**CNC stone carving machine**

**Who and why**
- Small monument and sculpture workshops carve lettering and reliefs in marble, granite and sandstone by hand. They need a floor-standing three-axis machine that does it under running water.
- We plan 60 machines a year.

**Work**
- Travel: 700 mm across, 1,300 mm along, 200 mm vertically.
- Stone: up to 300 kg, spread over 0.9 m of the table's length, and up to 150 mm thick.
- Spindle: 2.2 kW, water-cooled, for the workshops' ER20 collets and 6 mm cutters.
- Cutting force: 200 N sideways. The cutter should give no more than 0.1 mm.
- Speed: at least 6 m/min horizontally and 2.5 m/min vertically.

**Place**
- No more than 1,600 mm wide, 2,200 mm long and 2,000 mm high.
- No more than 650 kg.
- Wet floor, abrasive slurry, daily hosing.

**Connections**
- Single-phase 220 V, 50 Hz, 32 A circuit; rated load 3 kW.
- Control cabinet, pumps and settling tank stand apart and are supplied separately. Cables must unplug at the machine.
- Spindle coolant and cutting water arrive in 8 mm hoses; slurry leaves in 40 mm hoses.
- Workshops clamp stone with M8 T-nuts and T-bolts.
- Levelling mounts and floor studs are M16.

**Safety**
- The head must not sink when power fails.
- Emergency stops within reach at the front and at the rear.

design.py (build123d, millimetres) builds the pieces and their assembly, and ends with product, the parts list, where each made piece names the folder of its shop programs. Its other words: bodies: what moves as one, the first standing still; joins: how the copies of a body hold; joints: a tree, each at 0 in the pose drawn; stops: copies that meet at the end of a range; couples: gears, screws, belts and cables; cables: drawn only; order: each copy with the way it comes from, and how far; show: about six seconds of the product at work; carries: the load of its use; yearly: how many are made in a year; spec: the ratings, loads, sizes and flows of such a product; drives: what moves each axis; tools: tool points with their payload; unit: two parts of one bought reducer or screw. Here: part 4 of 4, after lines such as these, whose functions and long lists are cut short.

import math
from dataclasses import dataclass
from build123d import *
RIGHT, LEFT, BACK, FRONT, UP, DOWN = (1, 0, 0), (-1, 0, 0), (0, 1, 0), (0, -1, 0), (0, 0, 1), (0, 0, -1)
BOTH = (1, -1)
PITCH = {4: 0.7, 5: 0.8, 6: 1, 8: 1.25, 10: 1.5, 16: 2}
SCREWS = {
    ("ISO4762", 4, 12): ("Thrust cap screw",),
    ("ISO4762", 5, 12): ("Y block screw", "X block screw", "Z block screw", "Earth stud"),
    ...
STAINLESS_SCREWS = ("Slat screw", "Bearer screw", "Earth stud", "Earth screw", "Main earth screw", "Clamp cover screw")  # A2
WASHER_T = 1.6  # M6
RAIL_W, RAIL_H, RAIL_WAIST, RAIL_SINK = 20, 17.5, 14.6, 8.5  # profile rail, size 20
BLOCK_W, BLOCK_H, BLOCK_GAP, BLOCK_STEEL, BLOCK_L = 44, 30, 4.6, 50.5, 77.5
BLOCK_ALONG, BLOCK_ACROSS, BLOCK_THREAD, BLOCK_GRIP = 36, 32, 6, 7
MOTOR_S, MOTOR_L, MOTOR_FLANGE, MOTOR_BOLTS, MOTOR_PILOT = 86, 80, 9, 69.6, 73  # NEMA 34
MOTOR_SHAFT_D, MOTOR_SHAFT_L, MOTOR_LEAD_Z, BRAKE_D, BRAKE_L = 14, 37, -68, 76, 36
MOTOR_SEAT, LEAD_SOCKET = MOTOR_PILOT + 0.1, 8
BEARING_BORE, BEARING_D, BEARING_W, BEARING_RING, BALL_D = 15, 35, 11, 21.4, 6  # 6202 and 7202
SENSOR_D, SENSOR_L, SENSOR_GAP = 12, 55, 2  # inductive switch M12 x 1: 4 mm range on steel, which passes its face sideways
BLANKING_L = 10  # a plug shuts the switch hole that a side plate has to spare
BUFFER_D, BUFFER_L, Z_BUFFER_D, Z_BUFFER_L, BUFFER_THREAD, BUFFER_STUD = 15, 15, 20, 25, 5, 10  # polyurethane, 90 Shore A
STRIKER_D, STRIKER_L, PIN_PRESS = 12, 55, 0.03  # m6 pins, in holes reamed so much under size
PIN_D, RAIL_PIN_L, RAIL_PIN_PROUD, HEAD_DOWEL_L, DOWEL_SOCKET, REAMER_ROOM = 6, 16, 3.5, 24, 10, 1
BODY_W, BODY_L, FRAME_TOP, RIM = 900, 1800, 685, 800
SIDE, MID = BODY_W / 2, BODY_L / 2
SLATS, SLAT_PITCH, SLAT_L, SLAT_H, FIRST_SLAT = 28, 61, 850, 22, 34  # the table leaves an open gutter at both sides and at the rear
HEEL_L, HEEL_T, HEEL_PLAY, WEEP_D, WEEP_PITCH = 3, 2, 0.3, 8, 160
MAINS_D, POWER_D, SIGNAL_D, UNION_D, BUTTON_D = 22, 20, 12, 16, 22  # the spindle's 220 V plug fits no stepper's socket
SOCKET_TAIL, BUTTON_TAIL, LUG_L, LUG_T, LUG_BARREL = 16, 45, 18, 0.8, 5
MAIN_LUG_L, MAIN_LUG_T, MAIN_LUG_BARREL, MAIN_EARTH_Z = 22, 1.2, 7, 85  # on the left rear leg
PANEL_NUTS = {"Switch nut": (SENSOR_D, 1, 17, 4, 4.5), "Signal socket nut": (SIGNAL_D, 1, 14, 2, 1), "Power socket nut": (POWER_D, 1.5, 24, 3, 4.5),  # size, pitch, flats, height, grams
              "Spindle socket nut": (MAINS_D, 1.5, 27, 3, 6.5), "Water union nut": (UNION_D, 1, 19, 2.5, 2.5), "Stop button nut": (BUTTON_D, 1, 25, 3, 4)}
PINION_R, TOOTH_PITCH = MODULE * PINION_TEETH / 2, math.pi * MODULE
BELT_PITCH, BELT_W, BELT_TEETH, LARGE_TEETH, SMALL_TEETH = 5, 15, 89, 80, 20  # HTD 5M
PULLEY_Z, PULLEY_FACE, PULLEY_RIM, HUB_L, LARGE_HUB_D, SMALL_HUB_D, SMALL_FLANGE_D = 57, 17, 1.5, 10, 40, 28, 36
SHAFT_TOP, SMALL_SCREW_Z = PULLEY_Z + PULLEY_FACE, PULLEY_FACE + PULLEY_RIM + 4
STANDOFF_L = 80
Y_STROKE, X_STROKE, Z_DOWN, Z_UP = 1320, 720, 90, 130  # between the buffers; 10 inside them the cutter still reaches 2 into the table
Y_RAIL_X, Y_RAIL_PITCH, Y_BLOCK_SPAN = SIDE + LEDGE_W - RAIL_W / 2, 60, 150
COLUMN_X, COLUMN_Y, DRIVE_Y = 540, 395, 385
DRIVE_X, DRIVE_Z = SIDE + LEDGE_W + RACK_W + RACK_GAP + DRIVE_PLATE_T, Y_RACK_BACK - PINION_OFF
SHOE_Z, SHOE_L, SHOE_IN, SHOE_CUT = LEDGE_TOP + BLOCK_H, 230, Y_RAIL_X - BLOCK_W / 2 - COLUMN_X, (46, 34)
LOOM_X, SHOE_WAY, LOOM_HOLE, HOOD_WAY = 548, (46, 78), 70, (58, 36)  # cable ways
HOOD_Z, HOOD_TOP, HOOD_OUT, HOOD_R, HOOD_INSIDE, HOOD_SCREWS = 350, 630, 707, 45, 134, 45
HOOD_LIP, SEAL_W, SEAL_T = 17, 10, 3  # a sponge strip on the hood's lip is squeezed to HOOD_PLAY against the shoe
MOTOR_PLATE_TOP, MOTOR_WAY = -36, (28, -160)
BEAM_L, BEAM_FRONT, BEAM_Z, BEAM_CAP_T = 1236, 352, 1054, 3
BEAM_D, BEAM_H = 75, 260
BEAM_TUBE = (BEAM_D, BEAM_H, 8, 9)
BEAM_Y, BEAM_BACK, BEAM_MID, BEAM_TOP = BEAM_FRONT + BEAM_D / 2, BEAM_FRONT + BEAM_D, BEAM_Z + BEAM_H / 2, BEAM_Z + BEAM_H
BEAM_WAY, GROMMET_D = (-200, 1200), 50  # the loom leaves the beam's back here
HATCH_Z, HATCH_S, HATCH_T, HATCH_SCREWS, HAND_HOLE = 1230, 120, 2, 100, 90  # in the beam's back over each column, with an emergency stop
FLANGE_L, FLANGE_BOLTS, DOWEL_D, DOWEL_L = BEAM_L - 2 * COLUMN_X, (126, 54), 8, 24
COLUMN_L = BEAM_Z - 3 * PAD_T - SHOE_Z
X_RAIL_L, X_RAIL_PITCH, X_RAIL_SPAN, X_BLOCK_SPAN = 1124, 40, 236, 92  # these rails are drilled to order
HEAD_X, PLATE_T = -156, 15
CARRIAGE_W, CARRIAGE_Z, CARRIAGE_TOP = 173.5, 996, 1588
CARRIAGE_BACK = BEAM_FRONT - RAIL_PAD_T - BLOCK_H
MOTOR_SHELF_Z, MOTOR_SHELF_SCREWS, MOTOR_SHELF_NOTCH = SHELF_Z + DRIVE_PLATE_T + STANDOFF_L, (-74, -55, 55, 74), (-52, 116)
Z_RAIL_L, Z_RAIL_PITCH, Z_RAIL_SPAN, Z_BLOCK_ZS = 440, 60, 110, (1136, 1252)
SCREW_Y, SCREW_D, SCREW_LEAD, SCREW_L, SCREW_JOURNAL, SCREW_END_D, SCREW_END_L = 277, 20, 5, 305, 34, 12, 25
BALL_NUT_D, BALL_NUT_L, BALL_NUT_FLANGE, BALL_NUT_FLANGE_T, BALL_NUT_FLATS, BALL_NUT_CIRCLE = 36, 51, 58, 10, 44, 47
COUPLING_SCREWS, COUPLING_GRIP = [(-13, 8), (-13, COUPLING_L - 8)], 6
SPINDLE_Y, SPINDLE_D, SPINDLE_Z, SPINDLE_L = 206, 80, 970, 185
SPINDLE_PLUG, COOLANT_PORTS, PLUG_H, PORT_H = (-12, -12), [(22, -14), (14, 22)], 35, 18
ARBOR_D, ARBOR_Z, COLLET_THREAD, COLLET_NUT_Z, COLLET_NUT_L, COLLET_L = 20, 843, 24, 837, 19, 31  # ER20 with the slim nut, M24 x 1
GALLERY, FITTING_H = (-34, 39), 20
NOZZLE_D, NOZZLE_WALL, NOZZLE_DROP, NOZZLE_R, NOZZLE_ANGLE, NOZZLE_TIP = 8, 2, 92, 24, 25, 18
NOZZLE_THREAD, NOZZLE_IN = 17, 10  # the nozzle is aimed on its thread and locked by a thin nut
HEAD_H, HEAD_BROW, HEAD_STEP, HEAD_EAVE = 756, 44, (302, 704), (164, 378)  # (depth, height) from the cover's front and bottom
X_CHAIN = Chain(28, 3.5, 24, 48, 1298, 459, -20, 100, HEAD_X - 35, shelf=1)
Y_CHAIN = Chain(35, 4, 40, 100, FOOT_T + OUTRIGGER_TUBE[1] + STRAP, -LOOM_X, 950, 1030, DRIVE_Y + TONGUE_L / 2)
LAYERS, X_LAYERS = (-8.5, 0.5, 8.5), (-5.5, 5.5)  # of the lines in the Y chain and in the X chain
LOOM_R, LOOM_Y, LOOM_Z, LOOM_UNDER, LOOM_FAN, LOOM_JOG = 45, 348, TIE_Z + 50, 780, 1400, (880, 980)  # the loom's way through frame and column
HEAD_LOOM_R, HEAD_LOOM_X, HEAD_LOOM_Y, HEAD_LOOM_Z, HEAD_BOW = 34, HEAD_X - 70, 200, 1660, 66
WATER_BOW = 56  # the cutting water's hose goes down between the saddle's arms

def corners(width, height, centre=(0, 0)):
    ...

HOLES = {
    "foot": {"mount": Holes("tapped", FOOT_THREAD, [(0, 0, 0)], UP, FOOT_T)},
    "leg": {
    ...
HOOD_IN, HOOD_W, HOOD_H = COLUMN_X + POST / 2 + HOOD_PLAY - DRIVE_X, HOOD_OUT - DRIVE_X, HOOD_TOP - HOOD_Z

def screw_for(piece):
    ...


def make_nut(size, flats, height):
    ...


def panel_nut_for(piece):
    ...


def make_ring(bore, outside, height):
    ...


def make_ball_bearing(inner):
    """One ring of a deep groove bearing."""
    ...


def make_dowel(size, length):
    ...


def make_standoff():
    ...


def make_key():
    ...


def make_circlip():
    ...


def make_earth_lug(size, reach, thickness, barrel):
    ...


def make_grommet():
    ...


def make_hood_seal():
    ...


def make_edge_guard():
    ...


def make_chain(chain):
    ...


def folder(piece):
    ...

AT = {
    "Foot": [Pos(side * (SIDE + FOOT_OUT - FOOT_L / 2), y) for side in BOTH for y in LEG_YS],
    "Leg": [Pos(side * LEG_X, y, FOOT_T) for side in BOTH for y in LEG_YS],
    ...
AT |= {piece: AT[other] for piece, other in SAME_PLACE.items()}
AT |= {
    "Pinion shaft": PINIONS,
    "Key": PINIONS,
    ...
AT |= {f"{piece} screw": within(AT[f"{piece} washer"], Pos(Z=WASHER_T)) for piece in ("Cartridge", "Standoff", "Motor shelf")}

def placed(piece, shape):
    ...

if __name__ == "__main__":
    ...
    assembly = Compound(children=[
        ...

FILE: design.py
        *placed("Water union nut", panel_nut_for("Water union nut")),  # Water union nut
        *placed("Stop button nut", panel_nut_for("Stop button nut")),  # Stop button nut
        *placed("Earth lug", make_earth_lug(5, LUG_L, LUG_T, LUG_BARREL)),  # Earth lug
        *placed("Main earth lug", make_earth_lug(6, MAIN_LUG_L, MAIN_LUG_T, MAIN_LUG_BARREL)),  # Main earth lug
        *placed("Grommet", make_grommet()),  # Grommet
        *placed("Edge guard", make_edge_guard()),  # Edge guard
        *placed("Hood seal", make_hood_seal()),  # Hood seal
        *placed("X chain", make_chain(X_CHAIN)),  # X chain
        *placed("Y chain", make_chain(Y_CHAIN)),  # Y chain
        *placed("Standoff", make_standoff()),  # Standoff
        *placed("Key", make_key()),  # Key
        *placed("Circlip", make_circlip()),  # Circlip
        *placed("Pinion bearing", make_ball_bearing(inner=False)),  # Pinion bearing
        *placed("Pinion bearing ring", make_ball_bearing(inner=True)),  # Pinion bearing ring
        *placed("Beam dowel", make_dowel(DOWEL_D, DOWEL_L)),  # Beam dowel
        *placed("Rail pin", make_dowel(PIN_D, RAIL_PIN_L)),  # Rail pin
        *placed("Housing dowel", make_dowel(PIN_D, HEAD_DOWEL_L)),  # Housing dowel
        *placed("Bracket dowel", make_dowel(PIN_D, HEAD_DOWEL_L)),  # Bracket dowel
        *placed("Saddle dowel", make_dowel(PIN_D, HEAD_DOWEL_L)),  # Saddle dowel
        *placed("Striker", make_dowel(STRIKER_D, STRIKER_L)),  # Striker
        *placed("Cartridge washer", make_ring(6.4, 12, WASHER_T)),  # Cartridge washer
        *placed("Standoff washer", make_ring(6.4, 12, WASHER_T)),  # Standoff washer
        *placed("Motor shelf washer", make_ring(6.4, 12, WASHER_T)),  # Motor shelf washer
        *placed("Earth nut", make_nut(5, 8, 4.7)),  # Earth nut

        *placed("Nozzle nut", make_nut(NOZZLE_D, 13, 4)),  # Nozzle nut
        *placed("Thrust cap screw", screw_for("Thrust cap screw")),  # Thrust cap screw
        *placed("Slat screw", screw_for("Slat screw")),  # Slat screw
        *placed("Y block screw", screw_for("Y block screw")),  # Y block screw
        *placed("X block screw", screw_for("X block screw")),  # X block screw
        *placed("Z block screw", screw_for("Z block screw")),  # Z block screw
        *placed("X rail screw", screw_for("X rail screw")),  # X rail screw
        *placed("Y rail screw", screw_for("Y rail screw")),  # Y rail screw
        *placed("Coupling screw", screw_for("Coupling screw")),  # Coupling screw
        *placed("Post screw", screw_for("Post screw")),  # Post screw
        *placed("Z rail screw", screw_for("Z rail screw")),  # Z rail screw
        *placed("Stop screw", screw_for("Stop screw")),  # Stop screw
        *placed("Y rack screw", screw_for("Y rack screw")),  # Y rack screw
        *placed("X rack screw", screw_for("X rack screw")),  # X rack screw
        *placed("Earth stud", screw_for("Earth stud")),  # Earth stud
        *placed("Earth screw", screw_for("Earth screw")),  # Earth screw
        *placed("Main earth screw", screw_for("Main earth screw")),  # Main earth screw
        *placed("Cartridge screw", screw_for("Cartridge screw")),  # Cartridge screw
        *placed("Motor screw", screw_for("Motor screw")),  # Motor screw
        *placed("Drive shelf screw", screw_for("Drive shelf screw")),  # Drive shelf screw
        *placed("Bracket screw", screw_for("Bracket screw")),  # Bracket screw
        *placed("Ball nut screw", screw_for("Ball nut screw")),  # Ball nut screw
        *placed("Standoff screw", screw_for("Standoff screw")),  # Standoff screw
        *placed("Side plate screw", screw_for("Side plate screw")),  # Side plate screw
        *placed("Motor shelf screw", screw_for("Motor shelf screw")),  # Motor shelf screw
        *placed("Pinch screw", screw_for("Pinch screw")),  # Pinch screw
        *placed("Side panel bolt", screw_for("Side panel bolt")),  # Side panel bolt
        *placed("Front panel bolt", screw_for("Front panel bolt")),  # Front panel bolt
        *placed("Rear panel screw", screw_for("Rear panel screw")),  # Rear panel screw
        *placed("Saddle screw", screw_for("Saddle screw")),  # Saddle screw
        *placed("Saddle arm screw", screw_for("Saddle arm screw")),  # Saddle arm screw
        *placed("Thrust housing screw", screw_for("Thrust housing screw")),  # Thrust housing screw
        *placed("Nut housing screw", screw_for("Nut housing screw")),  # Nut housing screw
        *placed("Beam bolt", screw_for("Beam bolt")),  # Beam bolt
        *placed("Y tray screw", screw_for("Y tray screw")),  # Y tray screw
        *placed("Cover screw", screw_for("Cover screw")),  # Cover screw
        *placed("Hood screw", screw_for("Hood screw")),  # Hood screw
        *placed("Guard screw", screw_for("Guard screw")),  # Guard screw
        *placed("Hatch screw", screw_for("Hatch screw")),  # Hatch screw
        *placed("Clamp cover screw", screw_for("Clamp cover screw")),  # Clamp cover screw
        *placed("X tray screw", screw_for("X tray screw")),  # X tray screw
        *placed("X bracket screw", screw_for("X bracket screw")),  # X bracket screw
        *placed("Y bracket screw", screw_for("Y bracket screw")),  # Y bracket screw
        *placed("Chain screw", screw_for("Chain screw")),  # Chain screw
        *placed("Bearer screw", screw_for("Bearer screw")),  # Bearer screw
        *placed("Motor set screw", screw_for("Motor set screw")),  # Motor set screw
        *placed("Pulley set screw", screw_for("Pulley set screw")),  # Pulley set screw
    ])


# ================================================================ the product
def each(*pieces):
    return [f"{piece}-{k + 1}" for piece in pieces for k in range(len(AT[piece]))]


def some(piece, *numbers):
    return [f"{piece}-{number}" for number in numbers]


def share(index, parts, *pieces):
    """Of each piece's copies, the part that belongs to one of several like groups."""
    return [copy for piece in pieces for k, copy in enumerate(each(piece)) if k * parts // len(AT[piece]) == index]


def place_of(copy):
    piece, _, number = copy.rpartition("-")
    return AT[piece][int(number) - 1]


def spot(copy, *point):
    return [round(v, 3) for v in (place_of(copy) * Pos(*point)).position]


def axis(copy, way=UP):
    return [round(v, 6) for v in (place_of(copy) * Pos(*way)).position - place_of(copy).position]


def made(material, finish, *pieces):
    return {piece: {"folder": folder(piece), "material": material, "finish": finish} for piece in pieces}


def standard(name, *pieces, finish="blackened steel"):
    return {piece: {"bought": name, "finish": finish} for piece in pieces}


def unit(name, material, finish, grams, *threads, **more):
    return {"bought": name, "material": material, "finish": finish, "grams": grams, **({"threads": list(threads)} if threads else {}), **more}


def thread(male, size, pitch, start, end, centre=(0, 0)):
    return {"male": male, "d": size, "pitch": pitch, "from": [*centre, start], "to": [*centre, end]}


def radial_thread(size, way, start, end, z):
    return {"male": False, "d": size, "pitch": PITCH[size], "from": [way[0] * start, way[1] * start, z], "to": [way[0] * end, way[1] * end, z]}


def guide(letter, length, pitch):
    name = f"profile rail 20 with two carriages, {length} long, holes every {pitch}{' to order' * (pitch != Y_RAIL_PITCH)}, 17.8 kN"
    tapped = [thread(False, 5, 0.8, BLOCK_H, BLOCK_H - BLOCK_THREAD, centre) for centre in corners(BLOCK_ALONG, BLOCK_ACROSS)]
    return {f"{letter} rail": unit(name, "bearing steel", "grey steel", round(2.21 * length)),
            f"{letter} block": unit(name, "bearing steel", "ground steel", 280, *tapped),
            f"{letter} block ends": unit(name, "acetal (POM)", "#b3201c plastic", 20)}


STEEL, THIN_STEEL, STAINLESS, ALUMINIUM = "mild steel S235", "steel DC01", "stainless steel 304", "aluminium 6061-T6"
BLACK, WHITE, BLUE, SMOKE = "#161718 paint", "#e6eaf0 paint", "#1c8fd6 plastic", "#18191a plastic"
STEPPER = "NEMA 34 stepper motor, 86 x 80, keyed shaft 14, 4.5 N m, 48 V 5 A, with socket"
BRAKE_STEPPER = "NEMA 34 stepper motor, 86 x 116, keyed shaft 14, 4.5 N m, 48 V 5 A, with power-off brake 24 V 2 N m and sockets"
BALL_SCREW = f"ball screw and nut 20 x 5, thread {SCREW_L} long, 15.2 kN, end machined"
SPINDLE = "water-cooled spindle motor 80 mm, ER20, 220 V 2200 W 8 A 400 Hz, 24000 rpm"
THRUST = "angular contact ball bearing 7202 B 2RS, 15 x 35 x 11, of a pair matched face to face (DF) for light preload"
PINION_BEARING = "sealed deep groove ball bearing 6202 2RS C3, 15 x 35 x 11"

PIECES = {
    **made(STEEL, BLACK, "Foot", "Leg", "Side member", "Cross member", "Cross tie", "Long tie", "Outrigger", "Ledge", "Shoe", "Side plate", "Column",
           "Column flange", "Rack riser", "X chain tray", "X chain bracket", "Y chain tray", "Y chain bracket", "Spine", "Table pad"),
    **made(THIN_STEEL, BLACK, "Column pane", "Loom guard"),
    **made(STEEL, WHITE, "Beam", "Beam pad", "Beam cap", "Rail pad", "Panel boss", "Front bracket"),
    **made(THIN_STEEL, WHITE, "Side panel", "Window reveal", "Front panel", "Front cheek", "Rear panel", "Right hood", "Left hood", "Hood wall", "Head cover", "Head lid",
           "Button cheek", "Hatch", "Hood hanger", "Clamp cover"),
    **made(THIN_STEEL, "#35322f paint", "Side pane"),
    **made(STAINLESS, "stainless steel", "Tray", "Trough", "Strainer", "Drain stub", "Bearer", "Nozzle"),
    **made("aluminium 6063-T6", "aluminium", "Slat"),
    **made("acrylic", BLUE, "Side trim", "Fascia trim", "Chin trim"),
    **made("acrylic", SMOKE, "Front fascia", "Hood face"),
    **made("steel C45", "grey steel", "Y rack", "X rack"),
    **made("steel C45", "blackened steel", "Pinion shaft"),
    **made(STEEL, "blackened steel", "Stop block", "Thrust cap", "Bearing cartridge", "Bearing spacer"),
    **made(ALUMINIUM, BLACK, "Carriage plate", "Drive shelf", "Z slide"),
    **made(ALUMINIUM, "aluminium", "Y motor plate", "Motor shelf", "Thrust housing", "Z motor bracket", "Nut housing", "Spindle cap", "Cover post"),
    **made(ALUMINIUM, "black anodised", "Spindle saddle"),
    **guide("Y", BODY_L, Y_RAIL_PITCH), **guide("X", X_RAIL_L, X_RAIL_PITCH), **guide("Z", Z_RAIL_L, Z_RAIL_PITCH),
    "Stepper": unit(STEPPER, "laminated steel", "black paint", 2150),
    "Stepper shaft": unit(STEPPER, "stainless steel 303", "ground steel", 150),
    "Brake stepper": unit(BRAKE_STEPPER, "laminated steel", "black paint", 2950),
    "Brake stepper shaft": unit(BRAKE_STEPPER, "stainless steel 303", "ground steel", 150),
    "Large pulley": unit("timing pulley HTD 5M, 80 teeth, 15 mm belt, bore 15, keyway", "aluminium 6061", "aluminium", 380,
                         radial_thread(5, RIGHT, BEARING_BORE / 2 + 2.3, LARGE_HUB_D / 2, -HUB_L / 2)),
    "Small pulley": unit(f"timing pulley HTD 5M, {SMALL_TEETH} teeth, 15 mm belt, bore 14", "steel C45", "blackened steel", 85,
                         *[radial_thread(4, way, MOTOR_SHAFT_D / 2, SMALL_HUB_D / 2, SMALL_SCREW_Z) for way in (RIGHT, BACK)]),
    "Belt": unit(f"timing belt round-tooth 5 mm, 15 wide, endless, {BELT_PITCH * BELT_TEETH} long, {BELT_TEETH} teeth", "rubber", "black rubber", 22, flexible=True),
    "Ball screw": unit(BALL_SCREW, "bearing steel", "bright steel", 740, thread(True, SCREW_D, SCREW_LEAD, 0, -SCREW_L),
                       thread(True, BEARING_BORE, 1, 2 * BEARING_W - 2, SCREW_JOURNAL)),
    "Ball nut": unit(BALL_SCREW, "bearing steel", "grey steel", 338, thread(False, SCREW_D, SCREW_LEAD, BALL_NUT_FLANGE_T, BALL_NUT_FLANGE_T - BALL_NUT_L)),
    "Screw locknut": unit("bearing lock nut M15x1", "steel C45", "blackened steel", 18, thread(False, BEARING_BORE, 1, 0, 11)),
    "Thrust bearing": unit(THRUST, "bearing steel", "ground steel", 32),
    "Thrust bearing ring": unit(THRUST, "bearing steel", "ground steel", 14),
    "Coupling": unit("jaw coupling 40 x 50 with clamping hubs, bores 12 and 14, 17 N m", "aluminium 6061", "aluminium", 130,
                     *[{"male": False, "d": 5, "pitch": 0.8, "from": [-0.75, y, z], "to": [-13, y, z]} for y, z in COUPLING_SCREWS]),
    "Spindle body": unit(SPINDLE, STAINLESS, "stainless steel", 3700),
    "Spindle nose": unit(SPINDLE, STAINLESS, "blackened steel", 1000),
    "Nose ring": unit(SPINDLE, STAINLESS, "stainless steel", 100),
    "Spindle arbor": unit(SPINDLE, "alloy steel 42CrMo4", "blackened steel", 800, thread(True, COLLET_THREAD, 1, 0, 17)),
    "Collet": unit("collet ER20, 6 mm", "spring steel", "ground steel", 35),
    "Collet nut": unit("collet nut ER20 M, M24x1", "alloy steel 42CrMo4", "blackened steel", 30, thread(False, COLLET_THREAD, 1, 3, COLLET_NUT_L)),
    "Cutter": unit("diamond stone engraving cutter, shank 6 x 70, 20 degree point", "tool steel", "bright steel", 13),
    **{piece: unit(f"polyurethane stop buffer {size} x {length}, 90 Shore A, one stud M{BUFFER_THREAD} x {BUFFER_STUD}", "polyurethane rubber", "black rubber", grams,
                   thread(True, BUFFER_THREAD, PITCH[BUFFER_THREAD], 0, -BUFFER_STUD))
       for piece, size, length, grams in (("Buffer", BUFFER_D, BUFFER_L, 7), ("Top buffer", Z_BUFFER_D, Z_BUFFER_L, 15), ("Bottom buffer", Z_BUFFER_D, Z_BUFFER_L, 15))},
    "Home switch": unit("inductive proximity switch M12x1, flush, 4 mm range, 24 V 0.2 W, PNP NC, IP67, with M12 plug", "brass", "nickel", 30, thread(True, SENSOR_D, 1, 0, SENSOR_L)),
    "Blanking plug": unit(f"hexagon socket screw plug M12x1, {BLANKING_L} long", "steel", "blackened steel", 7, thread(True, SENSOR_D, 1, 0, -BLANKING_L)),
    "Spindle socket": unit("circular panel socket M22, 3 pins and earth, keyed, 400 V 20 A, IP67", "brass", "nickel", 40, thread(True, MAINS_D, 1.5, 0, -SOCKET_TAIL)),
    "Power socket": unit("circular panel socket M20, 4 pins, keyed, 60 V 10 A, IP67", "brass", "nickel", 35, thread(True, POWER_D, 1.5, 0, -SOCKET_TAIL)),
    "Signal socket": unit("circular panel socket M12, 4 pins, keyed, 60 V 4 A, IP67", "brass", "nickel", 14, thread(True, SIGNAL_D, 1, 0, -SOCKET_TAIL)),
    "Water union": unit("push-in bulkhead union M16x1, 8 mm tube, 10 bar", "brass", "nickel", 35, thread(True, UNION_D, 1, 0, -SOCKET_TAIL)),
    "Water fitting": unit("push-in fitting M8, 8 mm tube, straight, 10 bar", STAINLESS, "stainless steel", 14, thread(True, 8, 1.25, 0, -8)),
    "Stop button": unit("emergency stop button 22 mm, 40 mm head, twist release, 2 NC, 24 V, IP65", "PA6", "red plastic", 50, thread(True, BUTTON_D, 1, 0, -14)),
    **{piece: unit(f"thin panel nut M{size}x{pitch}, hexagon {flats}, {height} thick, brass", "brass", "nickel", grams, thread(False, size, pitch, 0, height))
       for piece, (size, pitch, flats, height, grams) in PANEL_NUTS.items()},
    "Earth lug": unit("crimp ring terminal M5, 1.5-2.5 mm2", "copper", "tin", 1),
    "Main earth lug": unit("crimp ring terminal M6, 10 mm2", "copper", "tin", 3),
    "Hood seal": unit(f"self-adhesive closed-cell EPDM sponge strip {SEAL_W} x {SEAL_T}", "foam", "black rubber", 1),
    "Edge guard": unit("rubber edge protector, U section for 1.5 sheet, 140 long", "rubber EPDM", "black rubber", 3),
    "Grommet": unit(f"rubber grommet, hole {GROMMET_D}, wall {BEAM_TUBE[2]}, bore {GROMMET_D - 6}", "rubber EPDM", "black rubber", 9),
    "X chain": unit("drag chain 21 x 38, radius 48, with shelf, end brackets and tie combs", "PA6", "black plastic", 360),
    "Y chain": unit("drag chain 27 x 38, radius 100, with end brackets and tie combs", "PA6", "black plastic", 800),
    "Standoff": unit("hexagon standoff M6 x 80, male and female, steel", "steel", "zinc steel", 52, thread(True, 6, 1, 0, -10), thread(False, 6, 1, STANDOFF_L, STANDOFF_L - 14)),
    "Key": unit("feather key, round ends, 5 x 5 x 20", "steel C45", "bright steel", 4),
    "Circlip": unit("shaft circlip DIN 471 15 x 1, groove 14.3 x 1.1", "spring steel", "blackened steel", 1, flexible=True),
    "Pinion bearing": unit(PINION_BEARING, "bearing steel", "ground steel", 31),
    "Pinion bearing ring": unit(PINION_BEARING, "bearing steel", "ground steel", 14),
    "Rail pin": unit(f"hardened dowel pin {PIN_D} m6 x {RAIL_PIN_L}, steel, ISO 8734", "bearing steel", "ground steel", 3.5),
    **{piece: unit(f"hardened dowel pin {PIN_D} m6 x {HEAD_DOWEL_L}, steel, ISO 8734", "bearing steel", "ground steel", 5.3)
       for piece in ("Housing dowel", "Bracket dowel", "Saddle dowel")},
    "Beam dowel": unit(f"hardened dowel pin {DOWEL_D} m6 x {DOWEL_L}, steel, ISO 8734", "bearing steel", "ground steel", 9),
    "Striker": unit(f"hardened dowel pin {STRIKER_D} m6 x {STRIKER_L}, steel, ISO 8734", "bearing steel", "ground steel", 48),
    **standard("ISO7089 M6", "Cartridge washer", "Standoff washer", "Motor shelf washer", finish="zinc steel"),
    **standard("ISO4032 M5", "Earth nut", finish="stainless steel"),
    **standard("ISO4035 M8", "Nozzle nut", finish="stainless steel"),
    **{piece: {"bought": f"{kind} M{size}x{length}", "finish": "stainless steel" if piece in STAINLESS_SCREWS else "blackened steel"}
       for (kind, size, length), pieces in SCREWS.items() for piece in pieces},
}
PIECES["Nozzle"]["threads"] = [thread(True, NOZZLE_D, PITCH[NOZZLE_D], 0, -NOZZLE_THREAD)]
PIECES["Spindle saddle"]["threads"] = [thread(False, NOZZLE_D, PITCH[NOZZLE_D], 0, HOLES["spindle_saddle"]["nozzle"].depth, GALLERY)]

PINION_PARTS = ("Pinion shaft", "Pinion bearing ring", "Bearing spacer", "Circlip", "Key", "Large pulley", "Pulley set screw")
ROTOR_PARTS = ("Stepper shaft", "Small pulley", "Motor set screw")
DRIVE_PARTS = ("Bearing cartridge", "Pinion bearing", "Cartridge washer", "Cartridge screw", "Stepper", "Belt")
STANDOFF_PARTS = ("Standoff", "Standoff washer", "Standoff screw")
DRIVE_NAMES, DRIVE_CARRIERS, DRIVE_AXES = ("right", "left", "cross"), ("gantry", "gantry", "carriage"), "yyx"

# A drag chain is screwed to two bodies and rolls between them; the Y chain is counted with the base, the X chain with the carriage, each as one stiff piece
BODIES = {
    "base": each("Foot"),
    "gantry": each("Y block", "Y block ends", "Y block screw", "Shoe", "Side plate", "Column", "Column flange", "Beam pad", "Beam dowel", "Beam bolt", "Beam",
                   "Beam cap", "Grommet", "Rail pad", "Rack riser", "X rail", "X rail screw", "X rack", "X rack screw", "Y motor plate", "Right hood", "Left hood",
                   "Edge guard", "Hood wall", "Hood face", "Hood screw", "X chain tray", "X tray screw", "Y chain bracket", "Y bracket screw", "Column pane",
                   "Side plate screw", "Loom guard", "Guard screw", "Hatch", "Hatch screw", "Hood seal", "Hood hanger", "Blanking plug")
    + share(0, 3, *DRIVE_PARTS) + share(1, 3, *DRIVE_PARTS) + share(0, 2, "Motor screw", "Home switch", "Switch nut")
    + [copy for piece in (*STANDOFF_PARTS, "Striker") for copy in each(piece)[:-1]]
    + some("Stop block", 5, 6) + some("Buffer", 5, 6) + some("Stop screw", 9, 10, 11, 12) + some("Chain screw", 3, 4, 5, 6) + ["Earth lug-6", "Earth screw-5"]
    + some("Stop button", 2, 3) + some("Stop button nut", 2, 3),
    "carriage": each("X block", "X block ends", "X block screw", "Carriage plate", "Drive shelf", "Drive shelf screw", "Motor shelf", "Motor shelf washer",
                     "Motor shelf screw", "Z rail", "Z rail screw", "Thrust housing", "Thrust housing screw", "Thrust bearing", "Thrust cap", "Thrust cap screw",
                     "Z motor bracket", "Bracket screw", "Brake stepper", "X chain", "X chain bracket", "X bracket screw", "Cover post", "Post screw", "Head cover",
                     "Head lid", "Cover screw", "Top buffer", "Bottom buffer", "Rail pin", "Housing dowel", "Bracket dowel")
    + share(2, 3, *DRIVE_PARTS) + share(1, 2, "Motor screw", "Home switch", "Switch nut") + [each(piece)[-1] for piece in (*STANDOFF_PARTS, "Striker")]
    + some("Stop block", 7, 8) + some("Stop screw", 13, 14, 15, 16) + some("Chain screw", 7, 8) + some("Earth lug", 7, 8) + some("Earth screw", 6, 7),
    "slide": each("Z block", "Z block ends", "Z block screw", "Z slide", "Nut housing", "Nut housing screw", "Ball nut", "Ball nut screw", "Spindle saddle",
                  "Saddle screw", "Spindle cap", "Pinch screw", "Spindle body", "Spindle nose", "Nozzle", "Nozzle nut", "Water fitting", "Saddle dowel",
                  "Saddle arm screw", "Nose ring", "Clamp cover", "Clamp cover screw") + ["Earth lug-9", "Earth screw-8"],
    "arbor": each("Spindle arbor", "Collet", "Collet nut", "Cutter"),
    "z screw": each("Ball screw", "Thrust bearing ring", "Screw locknut", "Coupling", "Coupling screw", "Brake stepper shaft"),
    **{f"{name} pinion": share(k, 3, *PINION_PARTS) for k, name in enumerate(DRIVE_NAMES)},
    **{f"{name} rotor": share(k, 3, *ROTOR_PARTS) for k, name in enumerate(DRIVE_NAMES)},
}


def joined(how, *pairs):
    """Joins each copy of the first piece to the copy of the second that it belongs to."""
    return [[copy, each(other)[k * len(AT[other]) // len(AT[piece])], how] for piece, other in pairs for k, copy in enumerate(each(piece))]


JOINS = (
    joined("weld", ("Foot", "Leg"), ("Leg", "Side member"), ("Ledge", "Side member"), ("Trough", "Tray"), ("Drain stub", "Trough"), ("Window reveal", "Side panel"),
           ("Panel boss", "Side panel"), ("Front cheek", "Front panel"), ("Button cheek", "Front panel"), ("Column", "Shoe"), ("Column pane", "Column"),
           ("Column flange", "Column"), ("Beam pad", "Beam"), ("Beam cap", "Beam"), ("Rail pad", "Beam"), ("Rack riser", "Beam"), ("Head lid", "Head cover"))
    + [[bracket, cheek, "weld"] for bracket, cheek in zip(each("Front bracket"), each("Front cheek", "Button cheek"))]
    + [[wall, other, "weld"] for k, hood in enumerate(each("Right hood", "Left hood")) for wall in share(k, 2, "Hood wall") for other in (hood, f"Hood hanger-{k + 1}")]
    + [[cross, member, "weld"] for cross in each("Cross member") for member in each("Side member", "Spine")]
    + [[pad, member, "weld"] for pad, member in zip(each("Table pad"), ("Side member-2", "Spine-1", "Side member-1"))]
    + [[f"Cross tie-{k}", f"Leg-{leg}", "weld"] for k in (1, 2, 3) for leg in (k, k + 3)]
    + [[tie, f"Leg-{leg + step}", "weld"] for tie, leg in zip(each("Long tie"), (1, 2, 4, 5)) for step in (0, 1)]
    + [[f"Outrigger-{k}", f"Leg-{k + 4}", "weld"] for k in (1, 2)]
    + joined("glue", ("Side trim", "Side pane"), ("Front fascia", "Front panel"), ("Fascia trim", "Front panel"), ("Chin trim", "Front panel"),
             ("Hood face", "Hood wall"), ("Edge guard", "Left hood"))  # elastic adhesive, drawn without its 1 mm bed
    + [[seal, hood, "glue"] for seal, hood in zip(each("Hood seal"), each("Right hood", "Left hood"))]
    + joined("rests", ("Strainer", "Trough"))
    + joined("press", ("Pinion bearing ring", "Pinion shaft"), ("Beam dowel", "Column flange"), ("Rail pin", "Carriage plate"), ("Housing dowel", "Carriage plate"),
             ("Bracket dowel", "Carriage plate"), ("Saddle dowel", "Z slide"))
    + [[pin, plate, "press"] for pin, plate in zip(each("Striker"), some("Side plate", 1, 1, 2, 2) + each("Drive shelf"))]
    + joined("clamp", ("Spindle cap", "Spindle body"), ("Spindle saddle", "Spindle body"), ("Coupling", "Ball screw"), ("Coupling", "Brake stepper shaft"), ("Collet", "Cutter"))
)


def put(copies, way, travel):
    return {"put": copies, "from": list(way), "travel": travel}


def fit(copies, travel=40):
    """Each copy goes in along its own axis; those that point the same way make one step."""
    steps = {}
    for copy in copies:
        steps.setdefault(tuple(axis(copy)), []).append(copy)
    return [put(alike, way, travel) for way, alike in steps.items()]


def group(name, first, *steps):
    return {"group": name, "steps": [{"put": first}, *steps]}


def rail_screw_steps(letter, *pushes):
    """The blocks are pushed aside for the screws that they cover."""
    blocks, screws = each(f"{letter} block", f"{letter} block ends"), each(f"{letter} rail screw")
    steps = []
    for push in (0, *pushes):
        free = [screw for screw in screws if all(math.dist(spot(screw, 0, 0, 0), spot(block, push, 0, RAIL_SINK)) > BLOCK_L / 2 + 10 for block in blocks)]
        aside = {"aside": {block: [push * v for v in axis(block, RIGHT)] for block in blocks}} if push else {}
        steps += [step | aside for step in fit(free)]
        screws = [screw for screw in screws if screw not in free]
    return steps


def side_steps(k, out):
    """One side's cladding, rail and rack."""
    def own(*pieces):
        return share(k, 2, *pieces)

    name, inward = DRIVE_NAMES[k], (-out[0], 0, 0)
    return [group(f"{name} pane", own("Side pane"), put(own("Side trim"), out, 20)),
            group(f"{name} panel", own("Side panel"), put(own("Panel boss"), inward, 40), put(own("Window reveal"), inward, 40)),
            put([f"@{name} pane"], out, 200), put([f"@{name} panel"], out, 200), *[{"put": [bolt], "path": [[110 * inward[0], 0, 0], [0, 70 * math.copysign(1, MID - spot(bolt, 0, 0, 0)[1]), 0], [0, 0, RIM]]}
                                                                       for bolt in own("Side panel bolt")],
            put(own("Y rail", "Y block", "Y block ends"), UP, 150), put(own("Y rack"), out, 60), *fit(own("Y rack screw"))]


def column_steps(k):
    def own(*pieces):
        return share(k, 2, *pieces)

    name = f"{DRIVE_NAMES[k]} column"
    return [group(name, own("Column"), put(own("Column pane"), UP, COLUMN_L), put(own("Shoe"), DOWN, 30), put(own("Column flange"), UP, 30), *fit(own("Beam dowel")),
                  put(own("Side plate"), DOWN, 30), *fit(own("Side plate screw"))),
            put([f"@{name}"], UP, 500), *fit(own("Y block screw"))]


def pinion_steps(k, *guard):
    def own(*pieces):
        return share(k, 3, *pieces)

    name, out, inward = f"{DRIVE_NAMES[k]} cartridge", axis(f"Belt-{k + 1}"), axis(f"Belt-{k + 1}", DOWN)
    near, far = (share(2 * k + end, 6, "Pinion bearing", "Pinion bearing ring") for end in (0, 1))
    return [group(name, own("Pinion shaft"), put(near, out, 100), put(own("Bearing spacer"), out, 100), put(own("Bearing cartridge"), out, 100), put(far, out, 60),
                  put(own("Circlip"), out, 50), put(own("Key"), axis(f"Key-{k + 1}", RIGHT), 20)),
            put([f"@{name}"], out, 60), *fit(own("Cartridge washer")), *fit(own("Cartridge screw")), *guard, *fit(own("Large pulley")), *fit(own("Pulley set screw"), 15)]


def motor_steps(k, plate):
    def own(*pieces):
        return share(k, 3, *pieces)

    name, out, inward = f"{DRIVE_NAMES[k]} motor", axis(f"Belt-{k + 1}"), axis(f"Belt-{k + 1}", DOWN)
    return [group(name, own("Stepper", "Stepper shaft"), put(own("Small pulley"), inward, 40), *fit(own("Motor set screw"), 15),
                  put([plate], inward, 50), *fit(share(k, 4, "Motor screw"), 100)),
            put([f"@{name}"], out, 50), {"put": own("Belt"), "in_place": "threaded"}]


def stop_steps(*numbers):
    blocks, screws = some("Stop block", *numbers), [copy for n in numbers for copy in some("Stop screw", 2 * n - 1, 2 * n)]
    ways = [{"put": [block], "path": [[0, 0, -30], [math.copysign(60, spot(block, 0, 0, 0)[0]), 0, 0]]} if axis(block)[2] < 0 else fit([block], 60)[0] for block in blocks]
    return [*ways, *fit(screws), *fit([each("Buffer", "Bottom buffer")[n - 1] for n in numbers], 15)]


def button_steps(number):
    return [*fit(some("Stop button", number), 60), *fit(some("Stop button nut", number), 60)]


def hood_steps(k, piece, *fittings):
    hood, name = f"{piece}-1", piece.lower()
    ends = [put([f"{end}-{2 * k + n}"], axis(hood, way), 20) for end in ("Hood wall", "Hood face") for n, way in ((1, FRONT), (2, BACK))]
    inner = [put([f"{part}-{k + 1}"], axis(hood, LEFT), HOOD_W) for part in ("Hood hanger", "Hood seal")]
    return [group(name, [hood], *ends[:2], *inner, *ends[2:], *fittings), put([f"@{name}"], axis(hood, RIGHT), 200)]


# Frame and beam are stress-relieved by vibration between welding and milling.
# Every weldment is machined and coated before anything is screwed or bonded to it. Screws and lock nuts take medium threadlocker,
# earth screws bare seats instead, water threads a sealing one. The panel bolts cross the hollow legs and get 2.5 N m at most.
# Rails, racks and Y blocks are pushed against their shoulders or pins as they are screwed down; the nut housing is tightened last, at the top of its stroke.
# Each pinion bearing is pressed on by its inner ring. The finished machine skims the part of the table that its spindle reaches.
ORDER = [
    {"put": each("Foot")}, put(each("Leg"), UP, 30), put(each("Long tie"), UP, 400), put(each("Cross tie"), UP, 400), put(each("Outrigger"), LEFT, 50),
    put(each("Side member"), UP, 30), put(each("Cross member"), UP, 160), put(each("Spine"), UP, 30), put(each("Table pad"), UP, 30),
    put(["Ledge-1"], RIGHT, 30), put(["Ledge-2"], LEFT, 30),
    group("front", each("Front panel"), put(each("Front cheek"), RIGHT, 20), put(each("Button cheek"), LEFT, 20), put(each("Front bracket"), BACK, 20),
          *fit(each("Front fascia")), *fit(each("Fascia trim")), *fit(each("Chin trim")), *button_steps(1)),
    put(["@front"], FRONT, 50), *fit(each("Front panel bolt"), 110),
    {"put": some("Earth lug", 2, 3, 4, 5), "path": [[0, 0, -10], [0, 100, 0]]}, *fit(some("Earth screw", 1, 2, 3, 4)),
    *fit(each("Main earth lug")), *fit(each("Main earth screw")),
    *side_steps(0, RIGHT), *side_steps(1, LEFT), *rail_screw_steps("Y", 260), *stop_steps(1, 2, 3, 4),
    group("tray", each("Tray"), put(each("Trough"), DOWN, 20), put(each("Drain stub"), BACK, 20)), put(["@tray"], UP, 200),
    group("rear", each("Rear panel"), *fit(each("Spindle socket", "Power socket", "Signal socket", "Water union", "Earth stud"), 60), *fit(["Earth lug-1"]),
          *fit(each("Spindle socket nut", "Power socket nut", "Signal socket nut", "Water union nut", "Earth nut"), 60), *button_steps(4)),
    put(["@rear"], BACK, 80), *fit(each("Rear panel screw")), *fit(each("Bearer"), 130), *fit(each("Bearer screw")),
    *[step for k in reversed(range(SLATS))
      for step in ({"put": share(k, SLATS, "Slat"), "path": [[0, -2 * HEEL_L, 0], [0, 0, 120]]}, *fit(share(k, SLATS, "Slat screw")))],
    put(each("Strainer"), UP, 200), put(each("Y chain tray"), UP, 30), *fit(each("Y tray screw")),
    *column_steps(0), *column_steps(1), *fit(each("Striker")[:4], 60),
    put(some("Switch nut", 1, 2), DOWN, 200), *fit(some("Home switch", 1, 2)), *fit(each("Blanking plug")),
    group("beam", each("Beam"), put(each("Beam pad"), DOWN, 20), *fit(each("Beam cap")), *fit(each("Rail pad")), *fit(each("Rack riser"))),
    put(["@beam"], UP, 50), *fit(each("Beam bolt")), *fit(["Grommet-1"]),
    {"put": some("Grommet", 2, 3), "path": [[0, 0, HATCH_Z - BEAM_Z], [0, BEAM_D, 0]]},
    *[put(share(k, 2, "X rail", "X block", "X block ends"), FRONT, 40) for k in (0, 1)], *rail_screw_steps("X", 200),
    *fit(each("X rack")), *fit(each("X rack screw")), *stop_steps(5, 6), put(each("X chain tray"), BACK, 30), *fit(each("X tray screw")),
    put(each("Y chain bracket"), LEFT, 60), *fit(each("Y bracket screw")), put(each("Y chain"), UP, 30) | {"in_place": "threaded"}, *fit(some("Chain screw", 1, 2, 3, 4), 15),
    *fit(["Earth lug-6"]), *fit(["Earth screw-5"]),
    *pinion_steps(0), *pinion_steps(1, *fit(each("Loom guard"), 100), *fit(each("Guard screw"))),
    *fit(each("Standoff")[:-1]), *motor_steps(0, "Y motor plate-1"), *motor_steps(1, "Y motor plate-2"),
    *fit(each("Standoff washer")[:-1]), *fit(each("Standoff screw")[:-1]),
    group("carriage plate", each("Carriage plate"), *fit(each("Bracket dowel"))),
    put(["@carriage plate"], FRONT, 30), *fit(each("X block screw")), put(each("Drive shelf"), UP, 250), *fit(each("Drive shelf screw")),
    *fit(["Striker-5", "Home switch-3"], 60), *fit(["Switch nut-3"], 45),
    put(each("X chain bracket"), BACK, 30), *fit(each("X bracket screw")),
    {"put": each("X chain"), "in_place": "threaded"}, *fit(some("Chain screw", 5, 6, 7, 8), 15),
    *pinion_steps(2), *fit(["Standoff-9"]), *motor_steps(2, "Motor shelf-1"),
    *fit(each("Motor shelf washer") + ["Standoff washer-9"]), *fit(each("Motor shelf screw") + ["Standoff screw-9"]), *fit(["Home switch-4"]), *fit(["Switch nut-4"], 45),
    *fit(each("Rail pin")), *[put(share(k, 2, "Z rail", "Z block", "Z block ends"), FRONT, 40) for k in (0, 1)], *rail_screw_steps("Z", 50), *stop_steps(7, 8),
    put(each("Z slide"), FRONT, 30), *fit(each("Z block screw")), *fit(each("Saddle dowel")), put(each("Nut housing"), FRONT, 80), *fit(each("Nut housing screw"), 70),
    put(each("Ball screw", "Ball nut"), UP, 400), *fit(each("Ball nut screw")),
    group("thrust housing", each("Thrust housing"), *fit(each("Top buffer"))),
    put(["@thrust housing"], UP, 120), put(each("Housing dowel"), BACK, 30), *fit(each("Thrust housing screw")),
    *[put(share(k, 2, "Thrust bearing", "Thrust bearing ring"), UP, 100) for k in (0, 1)],
    *fit(each("Thrust cap"), 80), *fit(each("Thrust cap screw")), *fit(each("Screw locknut"), 80), *fit(each("Coupling"), 60),
    *fit(each("Z motor bracket")), *fit(each("Bracket screw")),
    put(each("Brake stepper", "Brake stepper shaft"), UP, 50), *fit(share(3, 4, "Motor screw"), 140), *fit(each("Coupling screw")),
    group("nozzle", each("Nozzle"), put(each("Nozzle nut"), UP, 20)),
    group("saddle", each("Spindle saddle"), put(["@nozzle"], DOWN, 20), *fit(["Water fitting-1", "Earth lug-9"]), *fit(["Earth screw-8"])),
    put(["@saddle"], FRONT, 60), *fit(each("Saddle screw")), *fit(each("Saddle arm screw"), 80),
    put(each("Spindle body", "Spindle nose", "Nose ring", "Spindle arbor"), FRONT, 60),
    put(each("Spindle cap"), FRONT, 60), *fit(each("Pinch screw"), 80), put(each("Clamp cover"), FRONT, 60), *fit(each("Clamp cover screw"), 15),
    put(each("Collet"), DOWN, 35), put(each("Collet nut"), DOWN, 25), put(each("Cutter"), DOWN, 35),
    *fit(each("Cover post")), *fit(each("Post screw")), *fit(some("Earth lug", 7, 8)), *fit(some("Earth screw", 6, 7)),
    group("head cover", each("Head cover"), put(each("Head lid"), UP, 400)), put(["@head cover"], UP, HEAD_H), *fit(each("Cover screw")),
    *hood_steps(0, "Right hood"), *hood_steps(1, "Left hood", put(each("Edge guard"), RIGHT, 70)), *fit(each("Hood screw")),
    *[step for k, name in enumerate(DRIVE_NAMES[:2], 1) for step in (group(f"{name} hatch", some("Hatch", k), *button_steps(k + 1)), put([f"@{name} hatch"], BACK, 60))],
    *fit(each("Hatch screw")),
]


def laid(route, offset=(0, 0, 0)):
    """A line beside a route of (body, corner, bend radius), as its points with their directions."""
    offset, points = Vector(offset), []
    ways = [(Vector(b[1]) - Vector(a[1])).normalized() for a, b in zip(route, route[1:])]
    for (body, corner, radius), before, after in zip(route, ways[:1] + ways, ways + ways[-1:]):
        angle = before.get_angle(after)
        reach = radius * math.tan(math.radians(angle) / 2)
        start = Vector(corner) - before * reach + offset
        if not points or (start - points[-1][1]).length > 1:
            points.append((body, start, before))
        if radius:
            offset = offset.rotate(Axis((0, 0, 0), before.cross(after)), angle)
            points.append((body, Vector(corner) + after * reach + offset, after))
    return points


def backward(points):
    return [(body, point, -way) for body, point, way in points[::-1]]


def into(body, copy, point, way):
    """A line's end on that copy, given in the piece's own coordinates."""
    return [(body, Vector(spot(copy, *point)), Vector(axis(copy, way)))]


def motor_socket(body, copy, z=MOTOR_LEAD_Z):
    return into(body, copy, (0, -MOTOR_S / 2 - LEAD_SOCKET, z), BACK)


def column_route(side):
    """From beside the pinion's cartridge up the column, and inward along the beam."""
    x, middle = side * LOOM_X, side * COLUMN_X
    turns = [(x, LOOM_Y, DRIVE_Z + 34), (x, BEAM_Y, SHOE_Z + 18), (x, BEAM_Y, LOOM_JOG[0]), (middle, BEAM_Y, LOOM_JOG[1]), (middle, BEAM_Y, BEAM_WAY[1])]
    return [("gantry", turn, LOOM_R) for turn in turns] + [("gantry", (side * SIDE, BEAM_Y, BEAM_WAY[1]), 0)]


def chain_route(chain, place, still, bend, moving):
    turn = chain.bend + chain.radius
    return [(still, place(chain.fixed, chain.lower), 0), (bend, place(turn, chain.lower), chain.radius), (moving, place(turn, chain.upper), chain.radius),
            (moving, place(chain.moving, chain.upper), 0)]


FRAME_ROUTE = [("base", (-LOOM_X, Y_CHAIN.fixed, Y_CHAIN.lower), 0), ("base", (-LOOM_X, LOOM_UNDER, Y_CHAIN.lower), LOOM_R),
               ("base", (BEAM_WAY[0], LOOM_UNDER, Y_CHAIN.lower), LOOM_R), ("base", (BEAM_WAY[0], LOOM_UNDER, LOOM_Z), LOOM_R),
               ("base", (BEAM_WAY[0], LOOM_FAN, LOOM_Z), 0)]
GANTRY_ROUTE = (chain_route(Y_CHAIN, lambda y, z: (-LOOM_X, y, z), "base", "base", "gantry") + [("gantry", (-LOOM_X, LOOM_Y, Y_CHAIN.upper), LOOM_R)] + column_route(-1))
BEAM_ROUTE = [("gantry", (BEAM_WAY[0], BEAM_Y, BEAM_WAY[1]), HEAD_LOOM_R), ("gantry", (BEAM_WAY[0], X_CHAIN.across, BEAM_WAY[1]), HEAD_LOOM_R),
              ("gantry", (BEAM_WAY[0], X_CHAIN.across, X_CHAIN.lower), LOOM_R), *chain_route(X_CHAIN, lambda x, z: (x, X_CHAIN.across, z), "gantry", "carriage", "carriage")]
HEAD_ROUTE = [("carriage", (HEAD_LOOM_X, X_CHAIN.across, X_CHAIN.upper), HEAD_LOOM_R), ("carriage", (HEAD_LOOM_X, X_CHAIN.across, MOTOR_SHELF_Z + 25), 0),
              ("carriage", (HEAD_LOOM_X, X_CHAIN.across, HEAD_LOOM_Z), 55), ("carriage", (HEAD_LOOM_X, HEAD_LOOM_Y, HEAD_LOOM_Z), 55),
              ("carriage", (HEAD_LOOM_X, HEAD_LOOM_Y, CARRIAGE_TOP), 0)]


def lug(body, number):
    return into(body, f"Earth lug-{number}", (LUG_L, 0, LUG_BARREL / 2), LEFT)


def tail(copy):
    return into("base", copy, (0, 0, -SOCKET_TAIL), UP)


def from_rear(start, across, up, route):
    """From that end at the rear panel along the route; across and up are the line's place in the Y chain."""
    return backward(laid(FRAME_ROUTE, (across, 0, up))[1:] + start) + laid(route, (across, 0, up))


def to_head(start, across, layer, corners_in_head):
    """The two lower layers of the Y chain go on alone. In the X chain the power cables lie outside the shelf, hoses and switch leads inside it."""
    onward = laid(GANTRY_ROUTE + BEAM_ROUTE + HEAD_ROUTE[:corners_in_head], (across, 0, X_LAYERS[layer]))
    return from_rear(start, across, LAYERS[layer], GANTRY_ROUTE) + onward[len(laid(GANTRY_ROUTE)):]


def slung(points, end, side=1, beside=0, bow=HEAD_BOW):
    """Down the front of the head in two bows, which take up the Z travel."""
    top, drop = points[-1][1], (points[-1][1].Z - end[0][1].Z) / 3
    bows = [(body, Vector(HEAD_X + way * side * bow + beside, top.Y, top.Z - k * drop), Vector(DOWN)) for k, body, way in ((1, "carriage", 1), (2, "slide", -1))]
    return points + bows + end


def to_slide(start, across, layer, copy, point, bow=HEAD_BOW):
    return slung(to_head(start, across, layer, len(HEAD_ROUTE)), into("slide", copy, point, DOWN), beside=2 * X_LAYERS[layer], bow=bow)


def to_y_drive(start, across, side, height=HOOD_Z - 10):
    """As far as the pinion on the right, and up to that height on the left."""
    if side < 0:
        return from_rear(start, across, LAYERS[2], GANTRY_ROUTE[:5] + [("gantry", (-LOOM_X, LOOM_Y, height), 0)])
    return from_rear(start, across, LAYERS[2], GANTRY_ROUTE + column_route(1)[::-1] + [("gantry", (LOOM_X, LOOM_Y, DRIVE_Z), 0)])


def to_y_motor(start, across, k):
    side = BOTH[k]
    through = into("gantry", f"Y motor plate-{k + 1}", (-side * MOTOR_WAY[0], MOTOR_WAY[1], 0), UP)
    drop = [("gantry", Vector(LOOM_X, LOOM_Y + 5, through[0][1].Z + LOOM_R), Vector(DOWN))] if side > 0 else []
    return to_y_drive(start, across, side) + drop + through + bent_into(motor_socket("gantry", f"Stepper-{k + 1}"), (side, 0, 0), 24)


def bent_into(end, way, radius=15):
    """A quarter bend from that direction into the line's end."""
    body, point, last = end[0]
    return [(body, point - (Vector(way) + last) * radius, Vector(way))] + end


def switch_plug(body, number):
    return into(body, f"Home switch-{number}", (0, 0, SENSOR_L), DOWN)


def to_x_switch(start, across):
    """Round the front of the cartridge, under the large pulley."""
    points, end = to_head(start, across, 1, 0), switch_plug("carriage", 3)[0][1]
    _, y, z = start = tuple(points[-1][1])
    turns = [(HEAD_LOOM_X + 15, y, z), (HEAD_LOOM_X + 15, CARRIAGE_BACK + 20, z), (end.X, CARRIAGE_BACK + 20, z), (end.X, end.Y, z)]
    return points + laid([("carriage", start, 0), *[("carriage", turn, 13) for turn in turns], ("carriage", tuple(end), 0)])[1:]


def to_z_motor(start, across, z, height, behind):
    """Across the head at that height, and up behind the motor."""
    points, end = to_head(start, across, 0, 2), motor_socket("carriage", "Brake stepper-1", z)[0][1]
    x, y, _ = start = tuple(points[-1][1])
    turns = [(x, y, height), (end.X, end.Y + behind, height), (end.X, end.Y + behind, end.Z)]
    return points + laid([("carriage", start, 0), *[("carriage", turn, 25) for turn in turns], ("carriage", tuple(end), 0)])[1:]


def beam_button(number, side):
    """A terminal on that side of the button's contact block."""
    return into("gantry", f"Stop button-{number}", Vector(side) * 10 + (0, 0, 6 - BUTTON_TAIL), -Vector(side))


def to_front_button(start):
    """Across the cross ties, and up inside the front panel."""
    end = into("base", "Stop button-1", (0, 0, -BUTTON_TAIL), UP)[0][1]
    x, z = start[0][1].X, LOOM_Z - 15
    return backward(start) + laid([("base", (x, LOOM_FAN, z), 0), ("base", (x, end.Y, z), LOOM_R), ("base", (x, end.Y, end.Z), LOOM_R), ("base", tuple(end), 0)])


def line(size, finish, points):
    return {"d": size, "finish": finish, "through": [[body, [round(v, 2) for v in point], [round(v, 4) for v in way]] for body, point, way in points]}

# The cabinet stands apart, on 220 V 50 Hz behind a lockable isolator, a 32 A breaker and a 30 mA residual current device, and plugs into the rear panel
#   inverter 0 to 220 V, 400 Hz, 10 A   Spindle socket-1      spindle, tripped over 8 A         4 x 1.5 mm2 shielded, one of them earth
#   earth bar                           Main earth lug-1      frame                             10 mm2, fixed at both ends
#   second earth                        Spindle socket-1      frame; on to panel, gantry, head and slide in 2.5 mm2, each lug under a screw of its own
#   48 V 15 A, four drivers of 5 A      Power socket-1, 2     X and Z stepper, 4.7 and 3.8 A    4 x 0.75 mm2
#                                       Power socket-3, 4     right and left Y stepper, 4.7 A   4 x 0.75 mm2
#   24 V 2.5 A, brake relay             Signal socket-1       Z brake, 0.6 A                    2 x 0.5 mm2
#   24 V, controller's home inputs      Signal socket-2 to 5  X, Z, right and left Y switch     3 x 0.25 mm2
#   24 V, safety relay                  Signal socket-6, 7    the two stop buttons on the beam, and those at the front and rear; 2 NC each, in series, 4 x 0.5 mm2.
#                                                             Any one drops the contactor of drivers and inverter, and lets the brake close
#   coolant pump, flow switch, tank     Water union-1, 2      spindle jacket, in and out
#   cutting water pump, settling tank   Water union-3         saddle and nozzle; back by the two drain stubs
# What runs in a chain is TPE chain cable
# They are tied at both ends of each chain, at the cross ties, the loom guard, the right standoffs and the Z motor; ties and plugs are left undrawn
CABLE, HOSE, EARTH = "black rubber", "#3f8fd0 plastic", "#8fb82e plastic"
CABLES = [
    line(9, CABLE, to_slide(tail("Spindle socket-1"), 13.5, 0, "Spindle body-1", (*SPINDLE_PLUG, SPINDLE_L + PLUG_H))),
    line(8, HOSE, to_slide(tail("Water union-1"), 14, 1, "Spindle body-1", (*COOLANT_PORTS[0], SPINDLE_L + PORT_H))),
    line(8, HOSE, to_slide(tail("Water union-2"), 4.5, 1, "Spindle body-1", (*COOLANT_PORTS[1], SPINDLE_L + PORT_H))),
    line(8, HOSE, to_slide(tail("Water union-3"), -5, 1, "Water fitting-1", (0, 0, FITTING_H), WATER_BOW)),
    line(7, CABLE, to_head(tail("Power socket-1"), -13, 0, 2) + motor_socket("carriage", "Stepper-3")),
    line(7, CABLE, to_z_motor(tail("Power socket-2"), -5.5, MOTOR_LEAD_Z, CARRIAGE_TOP, 30)),
    line(4.5, CABLE, to_z_motor(tail("Signal socket-1"), 1, -MOTOR_L - BRAKE_L / 2, CARRIAGE_TOP + 8, 42)),
    line(4, CABLE, to_x_switch(tail("Signal socket-2"), -16.5)),
    line(4, CABLE, to_head(tail("Signal socket-3"), -12, 1, 2) + bent_into(switch_plug("carriage", 4), DOWN, 20)),
    line(7, CABLE, to_y_motor(tail("Power socket-3"), 10, 0)),
    line(7, CABLE, to_y_motor(tail("Power socket-4"), -2, 1)),
    line(4, CABLE, to_y_drive(tail("Signal socket-4"), 4, 1)[:-2] + bent_into(switch_plug("gantry", 1), DOWN, 18)),
    line(4, CABLE, to_y_drive(tail("Signal socket-5"), -8.5, -1, DRIVE_Z - 55) + bent_into(switch_plug("gantry", 2), UP, 18)),
    line(5, CABLE, from_rear(tail("Signal socket-6"), -14, LAYERS[2], GANTRY_ROUTE)[:-2] + beam_button(3, BACK)),
    line(5, CABLE, backward(beam_button(3, RIGHT)) + beam_button(2, RIGHT)),
    line(5, CABLE, to_front_button(tail("Signal socket-7"))),
    line(5, CABLE, backward(into("base", "Stop button-1", (0, 10, 6 - BUTTON_TAIL), FRONT)) + into("base", "Stop button-4", (0, 0, -BUTTON_TAIL), UP)),  # through the side member
    line(3.5, EARTH, backward(into("base", "Spindle socket-1", (-6.5, 0, -SOCKET_TAIL), UP)) + bent_into(lug("base", 3), UP)),
    line(3.5, EARTH, backward(lug("base", 1)) + bent_into(lug("base", 2), UP, 25)),
    line(3.5, EARTH, to_y_drive(lug("base", 4), 16, -1) + lug("gantry", 6)),
    line(3.5, EARTH, to_head(lug("base", 5), 5.5, 0, 2) + bent_into([("carriage", Vector(HEAD_LOOM_X + X_LAYERS[0], BEAM_BACK, CARRIAGE_TOP + 20), Vector(FRONT))], UP, 38)
         + lug("carriage", 7)),
    line(3.5, EARTH, slung(backward(bent_into(lug("carriage", 8), UP)), bent_into(lug("slide", 9), DOWN), side=-1)),
]

NOZZLE_MOUTH = (Pos(NOZZLE_R, 0, -NOZZLE_DROP) * Rot(Y=-NOZZLE_ANGLE) * Pos(-NOZZLE_R, 0, 2 - NOZZLE_TIP)).position

product = {
    "name": "CNC stone carving machine",
    "yearly": 60,
    "pieces": PIECES,
    "bodies": BODIES,
    "joins": JOINS,
    "joints": [
        {"name": "y", "type": "slide", "on": "base", "moves": "gantry", "at": spot("Y block-1", 0, 0, RAIL_H), "axis": BACK,
         "range": [MID - DRIVE_Y - Y_STROKE / 2, MID - DRIVE_Y + Y_STROKE / 2]},
        {"name": "x", "type": "slide", "on": "gantry", "moves": "carriage", "at": spot("X block-1", 0, 0, RAIL_H), "axis": RIGHT,
         "range": [-HEAD_X - X_STROKE / 2, -HEAD_X + X_STROKE / 2]},
        {"name": "z", "type": "slide", "on": "carriage", "moves": "slide", "at": spot("Z block-1", 0, 0, RAIL_H), "axis": UP, "range": [-Z_DOWN, Z_UP]},
        {"name": "spindle", "type": "hinge", "on": "slide", "moves": "arbor", "at": spot("Spindle body-1", 0, 0, 0), "axis": DOWN},
        {"name": "z screw", "type": "hinge", "on": "carriage", "moves": "z screw", "at": spot("Ball screw-1", 0, 0, BEARING_W), "axis": UP},
        *[{"name": f"{name} {part}", "type": "hinge", "on": DRIVE_CARRIERS[k], "moves": f"{name} {part}", "at": spot(f"{piece}-{k + 1}", 0, 0, 0), "axis": axis(f"Belt-{k + 1}")}
          for k, name in enumerate(DRIVE_NAMES) for part, piece in (("pinion", "Pinion shaft"), ("rotor", "Stepper"))],
    ],
    "stops": [
        {"joint": "y", "at": MID - DRIVE_Y + Y_STROKE / 2, "between": ["Striker-1", "Buffer-1"]},
        {"joint": "y", "at": MID - DRIVE_Y - Y_STROKE / 2, "between": ["Striker-2", "Buffer-2"]},
        {"joint": "x", "at": -HEAD_X + X_STROKE / 2, "between": ["Striker-5", "Buffer-5"]},
        {"joint": "x", "at": -HEAD_X - X_STROKE / 2, "between": ["Striker-5", "Buffer-6"]},
        {"joint": "z", "at": -Z_DOWN, "between": ["Nut housing-1", "Bottom buffer-1"]},
        {"joint": "z", "at": Z_UP, "between": ["Nut housing-1", "Top buffer-1"]},
    ],
    "couples": [
        *[{"follows": f"{name} pinion", "drive": DRIVE_AXES[k], "ratio": sense * math.degrees(1 / PINION_R), "between": [f"Pinion shaft-{k + 1}", each("Y rack", "X rack")[k]]}
          for k, (name, sense) in enumerate(zip(DRIVE_NAMES, (1, -1, 1)))],
        *[{"follows": f"{name} rotor", "drive": f"{name} pinion", "ratio": LARGE_TEETH / SMALL_TEETH, "between": [f"Small pulley-{k + 1}", f"Large pulley-{k + 1}"],
           "belt": f"Belt-{k + 1}"} for k, name in enumerate(DRIVE_NAMES)],
        {"follows": "z screw", "drive": "z", "ratio": -360 / SCREW_LEAD, "between": ["Ball screw-1", "Ball nut-1"], "unit": True},
    ],
    # At 4.7 A an X or Y motor gives 2.5 N m at 370 rpm, stalls at 3 and holds 4.2 N m: 157, 188 and 266 N in a belt that works at 270 N on its 6.1 teeth.
    # At a rack that is 2.5 x 4 x 0.9 / 12.5 mm = 720 N running and 860 N stalled.
    # At 3.8 A the Z motor stalls at 2.4 N m: 2.4 x 2 pi x 0.9 / 5 mm = 2700 N, which squeezes a pair of buffers by 3.6 of the 9 mm that are free.
    "drives": [
        {"joint": "y", "by": ["Stepper-1", "Stepper shaft-1"], "rated": 700, "peak": 860, "speed": 120},
        {"joint": "y", "by": ["Stepper-2", "Stepper shaft-2"], "rated": 700, "peak": 860, "speed": 120},
        {"joint": "x", "by": ["Stepper-3", "Stepper shaft-3"], "rated": 700, "peak": 860, "speed": 120},
        {"joint": "z", "by": ["Brake stepper-1", "Brake stepper shaft-1"], "rated": 2000, "peak": 2700, "speed": 50, "brake": True},
        {"joint": "spindle", "by": ["Spindle body-1", "Spindle arbor-1"], "rated": 0.88, "peak": 1.3, "speed": 144000},
    ],
    "tools": [{"on": "Cutter-1", "at": spot("Cutter-1", 0, 0, 0), "payload_kg": 0.5}],  # the heaviest cutter; the stone lies on the table
    "cables": CABLES,
    "order": ORDER,
    "show": [
        {"move": {"x": -60, "y": 300, "z": 100, "spindle": 720}, "seconds": 1.2},
        {"move": {"z": -50, "spindle": 1800}, "seconds": 0.8},
        {"move": {"x": 400, "spindle": 3600}, "seconds": 1.2, "steady": True},
        {"move": {"y": 900, "z": -20, "spindle": 5400}, "seconds": 1.2, "steady": True},
        {"move": {"x": -60, "y": 600, "z": -50, "spindle": 7200}, "seconds": 1.2, "steady": True},
        {"move": {"z": 100, "spindle": 7920}, "seconds": 0.6},
        {"move": {"x": 0, "y": 0, "z": 0}, "seconds": 1.2},
    ],
    "carries": [{"on": each("Slat")[5:20], "newtons": 3000}],
    "spec": {
        "grams": 500000,
        "volts": 220, "watts": 3000,
        "flows": [{"of": "water", "bar": 1, "in": spot("Water fitting-1", 0, 0, FITTING_H - 2), "out": spot("Nozzle-1", *NOZZLE_MOUTH), "bore": 3.5}],
        "loads": [{"on": "Collet nut-1", "newtons": 200, "way": RIGHT, "at": spot("Collet nut-1", 0, 0, 0)}],
    },
}
